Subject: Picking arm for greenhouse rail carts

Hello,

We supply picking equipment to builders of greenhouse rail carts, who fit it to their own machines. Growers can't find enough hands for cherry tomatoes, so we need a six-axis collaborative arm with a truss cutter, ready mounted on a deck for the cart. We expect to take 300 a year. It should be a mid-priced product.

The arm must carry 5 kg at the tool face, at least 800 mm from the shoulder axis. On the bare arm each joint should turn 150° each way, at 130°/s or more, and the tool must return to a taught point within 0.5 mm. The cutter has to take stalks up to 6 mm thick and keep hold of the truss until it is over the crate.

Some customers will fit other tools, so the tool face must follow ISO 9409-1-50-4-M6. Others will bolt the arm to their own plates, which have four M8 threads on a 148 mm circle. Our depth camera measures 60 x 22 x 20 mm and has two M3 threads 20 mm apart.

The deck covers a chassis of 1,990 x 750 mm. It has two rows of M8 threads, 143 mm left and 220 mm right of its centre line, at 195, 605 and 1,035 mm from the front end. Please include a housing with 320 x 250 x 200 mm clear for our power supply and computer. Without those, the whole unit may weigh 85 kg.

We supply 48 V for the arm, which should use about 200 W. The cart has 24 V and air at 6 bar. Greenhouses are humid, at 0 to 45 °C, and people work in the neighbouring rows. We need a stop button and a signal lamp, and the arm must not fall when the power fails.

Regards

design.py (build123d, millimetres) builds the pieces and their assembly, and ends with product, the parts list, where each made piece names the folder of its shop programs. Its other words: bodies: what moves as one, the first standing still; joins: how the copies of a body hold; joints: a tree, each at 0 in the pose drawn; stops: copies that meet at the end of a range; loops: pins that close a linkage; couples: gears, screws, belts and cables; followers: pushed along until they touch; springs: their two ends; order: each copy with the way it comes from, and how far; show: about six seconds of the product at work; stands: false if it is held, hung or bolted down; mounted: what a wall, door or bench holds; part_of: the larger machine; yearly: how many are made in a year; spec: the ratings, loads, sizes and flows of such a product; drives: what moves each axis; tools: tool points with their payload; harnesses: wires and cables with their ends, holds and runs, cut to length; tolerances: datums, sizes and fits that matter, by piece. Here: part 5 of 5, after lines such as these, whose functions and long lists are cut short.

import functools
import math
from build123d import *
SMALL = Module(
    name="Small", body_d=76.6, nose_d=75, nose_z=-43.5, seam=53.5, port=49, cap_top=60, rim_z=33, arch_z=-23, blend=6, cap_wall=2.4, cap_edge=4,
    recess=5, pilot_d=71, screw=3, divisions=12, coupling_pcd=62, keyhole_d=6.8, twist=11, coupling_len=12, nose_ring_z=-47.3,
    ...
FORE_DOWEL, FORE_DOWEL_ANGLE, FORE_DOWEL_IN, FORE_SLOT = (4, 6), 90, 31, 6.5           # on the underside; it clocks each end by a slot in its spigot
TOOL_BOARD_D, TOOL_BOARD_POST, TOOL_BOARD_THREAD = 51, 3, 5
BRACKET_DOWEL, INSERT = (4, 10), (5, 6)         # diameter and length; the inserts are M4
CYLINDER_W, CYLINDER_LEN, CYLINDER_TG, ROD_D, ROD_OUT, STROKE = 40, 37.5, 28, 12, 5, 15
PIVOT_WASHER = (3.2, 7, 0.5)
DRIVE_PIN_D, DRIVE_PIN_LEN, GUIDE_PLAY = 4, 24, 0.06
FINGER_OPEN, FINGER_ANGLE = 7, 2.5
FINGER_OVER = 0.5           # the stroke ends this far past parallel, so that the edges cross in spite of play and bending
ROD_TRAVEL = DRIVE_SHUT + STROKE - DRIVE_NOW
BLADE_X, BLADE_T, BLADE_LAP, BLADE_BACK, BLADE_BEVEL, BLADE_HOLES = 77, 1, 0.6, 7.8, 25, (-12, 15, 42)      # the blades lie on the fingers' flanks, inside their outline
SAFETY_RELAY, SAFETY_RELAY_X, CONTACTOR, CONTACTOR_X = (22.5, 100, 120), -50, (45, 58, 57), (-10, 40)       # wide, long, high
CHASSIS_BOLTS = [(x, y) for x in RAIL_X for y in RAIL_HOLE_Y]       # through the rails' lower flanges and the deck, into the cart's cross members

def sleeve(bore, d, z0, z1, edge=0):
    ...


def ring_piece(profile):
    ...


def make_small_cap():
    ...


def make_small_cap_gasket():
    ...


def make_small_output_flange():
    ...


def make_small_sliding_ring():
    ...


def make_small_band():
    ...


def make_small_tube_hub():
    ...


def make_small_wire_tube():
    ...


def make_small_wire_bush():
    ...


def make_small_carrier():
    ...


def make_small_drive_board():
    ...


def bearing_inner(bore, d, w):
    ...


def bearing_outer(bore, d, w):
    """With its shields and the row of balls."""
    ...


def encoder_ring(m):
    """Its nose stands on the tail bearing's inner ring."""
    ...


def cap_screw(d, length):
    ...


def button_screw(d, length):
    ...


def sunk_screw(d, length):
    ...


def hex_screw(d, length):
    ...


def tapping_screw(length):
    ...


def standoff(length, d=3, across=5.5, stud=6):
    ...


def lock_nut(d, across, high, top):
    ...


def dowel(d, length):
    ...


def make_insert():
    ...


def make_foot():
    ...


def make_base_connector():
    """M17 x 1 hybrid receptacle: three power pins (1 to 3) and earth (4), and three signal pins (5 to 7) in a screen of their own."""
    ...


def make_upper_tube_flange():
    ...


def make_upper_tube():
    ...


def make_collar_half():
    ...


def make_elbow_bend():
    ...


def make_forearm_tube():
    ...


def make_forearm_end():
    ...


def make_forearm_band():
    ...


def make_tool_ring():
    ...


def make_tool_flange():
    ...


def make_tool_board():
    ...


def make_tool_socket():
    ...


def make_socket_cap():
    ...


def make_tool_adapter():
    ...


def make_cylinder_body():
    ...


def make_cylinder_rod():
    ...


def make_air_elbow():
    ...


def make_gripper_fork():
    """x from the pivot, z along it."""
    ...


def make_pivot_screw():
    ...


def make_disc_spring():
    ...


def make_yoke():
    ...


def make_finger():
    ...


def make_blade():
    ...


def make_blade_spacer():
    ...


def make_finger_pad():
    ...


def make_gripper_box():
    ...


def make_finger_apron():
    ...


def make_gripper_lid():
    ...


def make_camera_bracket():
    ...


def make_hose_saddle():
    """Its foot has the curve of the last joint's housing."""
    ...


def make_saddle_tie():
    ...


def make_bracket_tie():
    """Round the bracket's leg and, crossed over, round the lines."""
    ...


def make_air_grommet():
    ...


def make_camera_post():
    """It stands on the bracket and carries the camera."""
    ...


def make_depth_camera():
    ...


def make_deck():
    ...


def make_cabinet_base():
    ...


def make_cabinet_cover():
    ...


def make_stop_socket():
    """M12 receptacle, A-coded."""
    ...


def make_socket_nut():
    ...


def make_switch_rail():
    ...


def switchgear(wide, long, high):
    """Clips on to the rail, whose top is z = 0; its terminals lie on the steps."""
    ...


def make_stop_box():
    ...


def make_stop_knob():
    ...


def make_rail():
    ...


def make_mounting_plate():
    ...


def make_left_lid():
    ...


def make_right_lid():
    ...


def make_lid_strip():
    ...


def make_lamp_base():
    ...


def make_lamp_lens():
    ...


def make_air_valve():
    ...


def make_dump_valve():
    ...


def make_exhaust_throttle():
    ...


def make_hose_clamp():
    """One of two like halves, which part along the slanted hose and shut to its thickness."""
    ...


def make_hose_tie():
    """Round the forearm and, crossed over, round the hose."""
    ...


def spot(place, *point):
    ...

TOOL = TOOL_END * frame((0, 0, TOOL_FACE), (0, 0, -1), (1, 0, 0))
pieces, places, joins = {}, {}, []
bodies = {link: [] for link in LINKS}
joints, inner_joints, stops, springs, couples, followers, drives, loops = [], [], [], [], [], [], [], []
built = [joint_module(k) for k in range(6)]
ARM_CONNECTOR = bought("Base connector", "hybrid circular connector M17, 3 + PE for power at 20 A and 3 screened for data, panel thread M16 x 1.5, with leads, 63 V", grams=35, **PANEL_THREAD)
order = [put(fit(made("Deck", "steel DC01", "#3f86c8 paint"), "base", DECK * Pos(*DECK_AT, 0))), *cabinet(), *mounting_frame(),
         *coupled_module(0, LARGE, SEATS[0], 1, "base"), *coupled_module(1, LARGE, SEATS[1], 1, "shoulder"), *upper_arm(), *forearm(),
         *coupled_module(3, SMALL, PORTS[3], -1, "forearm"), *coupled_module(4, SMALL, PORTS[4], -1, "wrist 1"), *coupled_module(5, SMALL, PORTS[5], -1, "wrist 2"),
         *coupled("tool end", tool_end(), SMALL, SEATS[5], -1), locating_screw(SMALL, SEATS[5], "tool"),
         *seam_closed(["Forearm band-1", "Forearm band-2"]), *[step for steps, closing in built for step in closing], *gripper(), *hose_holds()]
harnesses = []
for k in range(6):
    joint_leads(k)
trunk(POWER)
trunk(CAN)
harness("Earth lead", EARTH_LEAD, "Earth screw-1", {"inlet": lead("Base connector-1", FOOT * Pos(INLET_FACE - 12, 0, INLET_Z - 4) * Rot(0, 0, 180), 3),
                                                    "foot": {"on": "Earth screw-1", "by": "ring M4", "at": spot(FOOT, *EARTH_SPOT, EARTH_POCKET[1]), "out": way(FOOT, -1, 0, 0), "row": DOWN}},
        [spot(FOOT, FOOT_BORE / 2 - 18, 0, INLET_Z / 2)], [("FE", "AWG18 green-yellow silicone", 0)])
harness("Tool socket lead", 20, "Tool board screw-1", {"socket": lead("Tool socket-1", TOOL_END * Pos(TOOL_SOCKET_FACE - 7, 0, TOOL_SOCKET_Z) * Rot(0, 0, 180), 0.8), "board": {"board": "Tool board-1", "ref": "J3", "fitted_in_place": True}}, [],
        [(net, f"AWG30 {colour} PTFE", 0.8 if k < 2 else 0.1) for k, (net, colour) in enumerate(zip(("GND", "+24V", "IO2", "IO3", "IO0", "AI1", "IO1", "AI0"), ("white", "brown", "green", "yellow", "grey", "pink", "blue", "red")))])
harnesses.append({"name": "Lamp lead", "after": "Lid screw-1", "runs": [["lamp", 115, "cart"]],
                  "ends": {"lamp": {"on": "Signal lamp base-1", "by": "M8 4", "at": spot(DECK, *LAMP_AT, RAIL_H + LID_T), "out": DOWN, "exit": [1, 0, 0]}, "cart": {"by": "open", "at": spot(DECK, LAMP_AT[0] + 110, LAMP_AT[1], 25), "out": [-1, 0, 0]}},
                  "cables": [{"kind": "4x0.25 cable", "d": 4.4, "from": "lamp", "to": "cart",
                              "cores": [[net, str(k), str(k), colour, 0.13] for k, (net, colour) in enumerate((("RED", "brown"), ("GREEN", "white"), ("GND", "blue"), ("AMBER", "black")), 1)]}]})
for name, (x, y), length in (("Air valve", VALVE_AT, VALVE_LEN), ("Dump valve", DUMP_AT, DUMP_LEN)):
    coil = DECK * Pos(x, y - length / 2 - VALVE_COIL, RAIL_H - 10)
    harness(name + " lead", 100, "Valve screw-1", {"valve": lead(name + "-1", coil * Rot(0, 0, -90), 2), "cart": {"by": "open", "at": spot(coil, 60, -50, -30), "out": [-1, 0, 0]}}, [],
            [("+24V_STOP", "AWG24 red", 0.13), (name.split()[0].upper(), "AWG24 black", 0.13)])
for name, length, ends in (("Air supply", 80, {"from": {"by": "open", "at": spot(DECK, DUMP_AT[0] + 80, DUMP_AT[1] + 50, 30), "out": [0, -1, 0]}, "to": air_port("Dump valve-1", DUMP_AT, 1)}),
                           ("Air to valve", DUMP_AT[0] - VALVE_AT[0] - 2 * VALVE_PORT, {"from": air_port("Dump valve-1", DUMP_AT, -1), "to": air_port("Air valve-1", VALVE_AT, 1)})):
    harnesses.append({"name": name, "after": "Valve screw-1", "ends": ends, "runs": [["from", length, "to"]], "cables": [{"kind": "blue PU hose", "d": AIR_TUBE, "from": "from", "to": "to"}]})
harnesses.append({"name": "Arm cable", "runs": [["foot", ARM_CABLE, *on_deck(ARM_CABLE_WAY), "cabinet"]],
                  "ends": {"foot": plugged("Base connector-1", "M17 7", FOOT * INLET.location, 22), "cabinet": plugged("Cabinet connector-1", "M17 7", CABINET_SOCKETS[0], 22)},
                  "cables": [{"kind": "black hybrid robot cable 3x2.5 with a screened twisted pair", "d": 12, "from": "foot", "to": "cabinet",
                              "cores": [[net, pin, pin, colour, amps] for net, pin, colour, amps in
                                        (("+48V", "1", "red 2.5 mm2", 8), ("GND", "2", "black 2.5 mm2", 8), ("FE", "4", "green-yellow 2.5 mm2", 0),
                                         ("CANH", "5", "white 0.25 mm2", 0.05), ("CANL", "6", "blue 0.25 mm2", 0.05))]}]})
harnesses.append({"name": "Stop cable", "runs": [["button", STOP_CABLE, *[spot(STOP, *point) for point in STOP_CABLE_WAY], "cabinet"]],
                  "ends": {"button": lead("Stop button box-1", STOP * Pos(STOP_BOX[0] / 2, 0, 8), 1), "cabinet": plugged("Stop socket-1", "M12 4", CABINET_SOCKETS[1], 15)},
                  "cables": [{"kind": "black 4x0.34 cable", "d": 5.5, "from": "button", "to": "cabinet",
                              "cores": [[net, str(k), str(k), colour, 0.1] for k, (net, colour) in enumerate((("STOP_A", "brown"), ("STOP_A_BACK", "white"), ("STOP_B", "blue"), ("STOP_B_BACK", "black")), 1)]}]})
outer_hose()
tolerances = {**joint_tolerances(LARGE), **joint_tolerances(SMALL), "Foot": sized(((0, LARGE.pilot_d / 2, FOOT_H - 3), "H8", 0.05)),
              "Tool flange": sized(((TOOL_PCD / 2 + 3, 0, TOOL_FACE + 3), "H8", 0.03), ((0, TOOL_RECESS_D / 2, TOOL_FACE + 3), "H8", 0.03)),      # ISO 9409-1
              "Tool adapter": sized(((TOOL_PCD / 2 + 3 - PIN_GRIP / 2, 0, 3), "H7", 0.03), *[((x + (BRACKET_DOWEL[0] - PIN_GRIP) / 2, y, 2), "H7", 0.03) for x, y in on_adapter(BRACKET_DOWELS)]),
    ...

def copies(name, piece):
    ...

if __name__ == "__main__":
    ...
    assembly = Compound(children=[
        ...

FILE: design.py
        *copies("Small output flange", make_small_output_flange()),  # Small output flange
        *copies("Small output screw, thread lock", cap_screw(3, 16)),  # Small output screw, thread lock
        *copies("Small tube hub", make_small_tube_hub()),  # Small tube hub
        *copies("Small wire tube", make_small_wire_tube()),  # Small wire tube
        *copies("Small hub screw, thread lock", sunk_screw(2, 6)),  # Small hub screw, thread lock
        *copies("Small wire bush", make_small_wire_bush()),  # Small wire bush
        *copies("Small carrier", make_small_carrier()),  # Small carrier
        *copies("Small tail bearing inner ring", bearing_inner(*SMALL.tail_bearing)),  # Small tail bearing inner ring
        *copies("Small tail bearing outer ring", bearing_outer(*SMALL.tail_bearing)),  # Small tail bearing outer ring
        *copies("Small output encoder ring", encoder_ring(SMALL)),  # Small output encoder ring
        *copies("Small drive board", make_small_drive_board()),  # Small drive board
        *copies("Small board post", standoff(SMALL.post)),  # Small board post
        *copies("Small cap standoff", standoff(SMALL.standoff)),  # Small cap standoff
        *copies("Small sliding ring", make_small_sliding_ring()),  # Small sliding ring
        *copies("Small band", make_small_band()),  # Small band
        *copies("Small cap gasket", make_small_cap_gasket()),  # Small cap gasket
        *copies("Small cap", make_small_cap()),  # Small cap
        *copies("Deck", make_deck()),  # Deck
        *copies("Cabinet base", make_cabinet_base()),  # Cabinet base
        *copies("Cabinet cover", make_cabinet_cover()),  # Cabinet cover
        *copies("Cabinet connector", make_base_connector()),  # Cabinet connector
        *copies("Stop socket", make_stop_socket()),  # Stop socket
        *copies("Socket nut", make_socket_nut()),  # Socket nut
        *copies("Stop button box", make_stop_box()),  # Stop button box
        *copies("Stop button knob", make_stop_knob()),  # Stop button knob
        *copies("Stop box screw", button_screw(4, 8)),  # Stop box screw
        *copies("Switch rail", make_switch_rail()),  # Switch rail
        *copies("Safety relay", switchgear(*SAFETY_RELAY)),  # Safety relay
        *copies("Contactor", switchgear(*CONTACTOR)),  # Contactor
        *copies("Cabinet bolt", button_screw(5, 12)),  # Cabinet bolt
        *copies("Cabinet nut", lock_nut(5, 8, 4.7, 6.2)),  # Cabinet nut
        *copies("Cover screw", tapping_screw(9.5)),  # Cover screw
        *copies("Rail", make_rail()),  # Rail
        *copies("Chassis bolt", cap_screw(8, 25)),  # Chassis bolt
        *copies("Signal lamp base", make_lamp_base()),  # Signal lamp base
        *copies("Signal lamp lens", make_lamp_lens()),  # Signal lamp lens
        *copies("Air valve", make_air_valve()),  # Air valve
        *copies("Dump valve", make_dump_valve()),  # Dump valve
        *copies("Exhaust throttle", make_exhaust_throttle()),  # Exhaust throttle
        *copies("Lid screw", button_screw(4, 8)),  # Lid screw
        *copies("Left lid", make_left_lid()),  # Left lid
        *copies("Right lid", make_right_lid()),  # Right lid
        *copies("Lid strip", make_lid_strip()),  # Lid strip
        *copies("Lamp screw", button_screw(4, 10)),  # Lamp screw
        *copies("Valve screw", button_screw(3, 8)),  # Valve screw
        *copies("Mounting plate", make_mounting_plate()),  # Mounting plate
        *copies("Frame bolt, thread lock", cap_screw(8, 30)),  # Frame bolt, thread lock
        *copies("Foot dowel", dowel(6, 20)),  # Foot dowel
        *copies("Base connector", make_base_connector()),  # Base connector
        *copies("Foot", make_foot()),  # Foot
        *copies("Earth screw", button_screw(4, 8)),  # Earth screw
        *copies("Large coupling screw, thread lock", hex_screw(4, 14)),  # Large coupling screw, thread lock
        *copies("Frame nut", lock_nut(8, 13, 6.8, 9.2)),  # Frame nut
        *copies("Hose clamp", make_hose_clamp()),  # Hose clamp
        *copies("Clamp screw", cap_screw(4, 50)),  # Clamp screw
        *copies("Locating screw, thread lock", cap_screw(2.5, 4)),  # Locating screw, thread lock
        *copies("Upper tube", make_upper_tube()),  # Upper tube
        *copies("Upper tube flange", make_upper_tube_flange()),  # Upper tube flange
        *copies("Tube screw, thread lock", cap_screw(4, 14)),  # Tube screw, thread lock
        *copies("Collar half", make_collar_half()),  # Collar half
        *copies("Collar screw", button_screw(3, 12)),  # Collar screw
        *copies("Elbow bend", make_elbow_bend()),  # Elbow bend
        *copies("Small coupling screw, thread lock", hex_screw(3, 12)),  # Small coupling screw, thread lock
        *copies("Forearm tube", make_forearm_tube()),  # Forearm tube
        *copies("Forearm dowel", dowel(*FORE_DOWEL)),  # Forearm dowel
        *copies("Forearm end", make_forearm_end()),  # Forearm end
        *copies("Forearm band", make_forearm_band()),  # Forearm band
        *copies("Tool socket", make_tool_socket()),  # Tool socket
        *copies("Tool socket cap", make_socket_cap()),  # Tool socket cap
        *copies("Tool flange", make_tool_flange()),  # Tool flange
        *copies("Tool board spacer", ring_piece(sleeve(2.7, 5, 0, TOOL_BOARD_POST))),  # Tool board spacer
        *copies("Tool board", make_tool_board()),  # Tool board
        *copies("Tool board screw", cap_screw(2.5, 8)),  # Tool board screw
        *copies("Tool ring", make_tool_ring()),  # Tool ring
        *copies("Tool ring screw, thread lock", sunk_screw(2.5, 12)),  # Tool ring screw, thread lock
        *copies("Tapping screw", tapping_screw(13)),  # Tapping screw
        *copies("Long tapping screw", tapping_screw(16)),  # Long tapping screw
        *copies("Tool adapter", make_tool_adapter()),  # Tool adapter
        *copies("Tool dowel", dowel(6, 12)),  # Tool dowel
        *copies("Adapter screw, thread lock", cap_screw(6, 12)),  # Adapter screw, thread lock
        *copies("Depth camera", make_depth_camera()),  # Depth camera
        *copies("Camera bracket", make_camera_bracket()),  # Camera bracket
        *copies("Camera screw", button_screw(3, 12)),  # Camera screw
        *copies("Camera post", make_camera_post()),  # Camera post
        *copies("Bracket screw", button_screw(4, 10)),  # Bracket screw
        *copies("Bracket dowel", dowel(*BRACKET_DOWEL)),  # Bracket dowel
        *copies("Threaded insert", make_insert()),  # Threaded insert
        *copies("Air cylinder body", make_cylinder_body()),  # Air cylinder body
        *copies("Air cylinder rod", make_cylinder_rod()),  # Air cylinder rod
        *copies("Yoke", make_yoke()),  # Yoke
        *copies("Gripper fork", make_gripper_fork()),  # Gripper fork
        *copies("Finger", make_finger()),  # Finger
        *copies("Finger pad", make_finger_pad()),  # Finger pad
        *copies("Blade spacer", make_blade_spacer()),  # Blade spacer
        *copies("Blade", make_blade()),  # Blade
        *copies("Blade screw, thread lock", cap_screw(2, 5)),  # Blade screw, thread lock
        *copies("Drive pin", dowel(DRIVE_PIN_D, DRIVE_PIN_LEN)),  # Drive pin
        *copies("Pivot disc spring", make_disc_spring()),  # Pivot disc spring
        *copies("Pivot screw", make_pivot_screw()),  # Pivot screw
        *copies("Pivot washer", ring_piece(sleeve(*PIVOT_WASHER[:2], 0, PIVOT_WASHER[2]))),  # Pivot washer
        *copies("Pivot nut", lock_nut(3, 5.5, 2.4, 4)),  # Pivot nut
        *copies("Fork screw, thread lock", cap_screw(6, 16)),  # Fork screw, thread lock
        *copies("Air elbow", make_air_elbow()),  # Air elbow
        *copies("Cylinder screw, thread lock", cap_screw(5, 55)),  # Cylinder screw, thread lock
        *copies("Gripper box", make_gripper_box()),  # Gripper box
        *copies("Finger apron", make_finger_apron()),  # Finger apron
        *copies("Gripper lid", make_gripper_lid()),  # Gripper lid
        *copies("Air grommet", make_air_grommet()),  # Air grommet
        *copies("Hose saddle", make_hose_saddle()),  # Hose saddle
        *copies("Hose tie", make_hose_tie()),  # Hose tie
        *copies("Bracket tie", make_bracket_tie()),  # Bracket tie
        *copies("Saddle tie", make_saddle_tie()),  # Saddle tie
    ])

product = {
    "name": "Tomato harvesting collaborative robot arm",
    "yearly": 300,
    "part_of": "greenhouse rail cart",
    "stands": False,
    "mounted": ["Deck-1", *[f"Chassis bolt-{n + 1}" for n in range(len(CHASSIS_BOLTS))]],       # on the cart's chassis
    "pieces": pieces,
    "bodies": bodies,
    "joins": joins,
    "joints": joints + inner_joints,
    "stops": stops,
    "loops": loops,
    "couples": couples,
    "followers": followers,
    "springs": springs,
    "drives": drives,
    "tools": [{"on": "Tool flange-1", "at": spot(TOOL, 0, 0, 0), "payload_kg": 5}],
    "order": order,
    "harnesses": harnesses,
    "tolerances": tolerances,
    "show": [{"move": {"J2": 54, "J3": -30, "J4": -24, "fingers": -ROD_TRAVEL}, "seconds": 1.8},
             {"move": {"J2": 62, "J3": -38, "J4": -24, "J6": 60}, "seconds": 0.7},
             {"move": {"fingers": STROKE - ROD_TRAVEL}, "seconds": 0.4},
             {"move": {"J1": 70, "J2": 50, "J3": -15, "J4": -35, "J5": 25, "J6": 0}, "seconds": 1.6},
             {"move": {"fingers": -ROD_TRAVEL}, "seconds": 0.4},
             {"move": {"J1": 0, "J2": 0, "J3": 0, "J4": 0, "J5": 0, "fingers": 0}, "seconds": 1.6}],
    "spec": {"grams": 78400, "volts": 48, "watts": 200, "celsius": [0, 45], "mates": [["Tool flange-1", "PCD 50"], ["Foot-1", "PCD 148"]],
             "work": [{"drive": "fingers", "by": "fluid", "out": "upper finger", "travel": FINGER_OPEN + FINGER_OVER, "newtons": 70 * BLADE_X, "rated": 294}]},      # 55 N cut a stalk, and the pads take 15
}
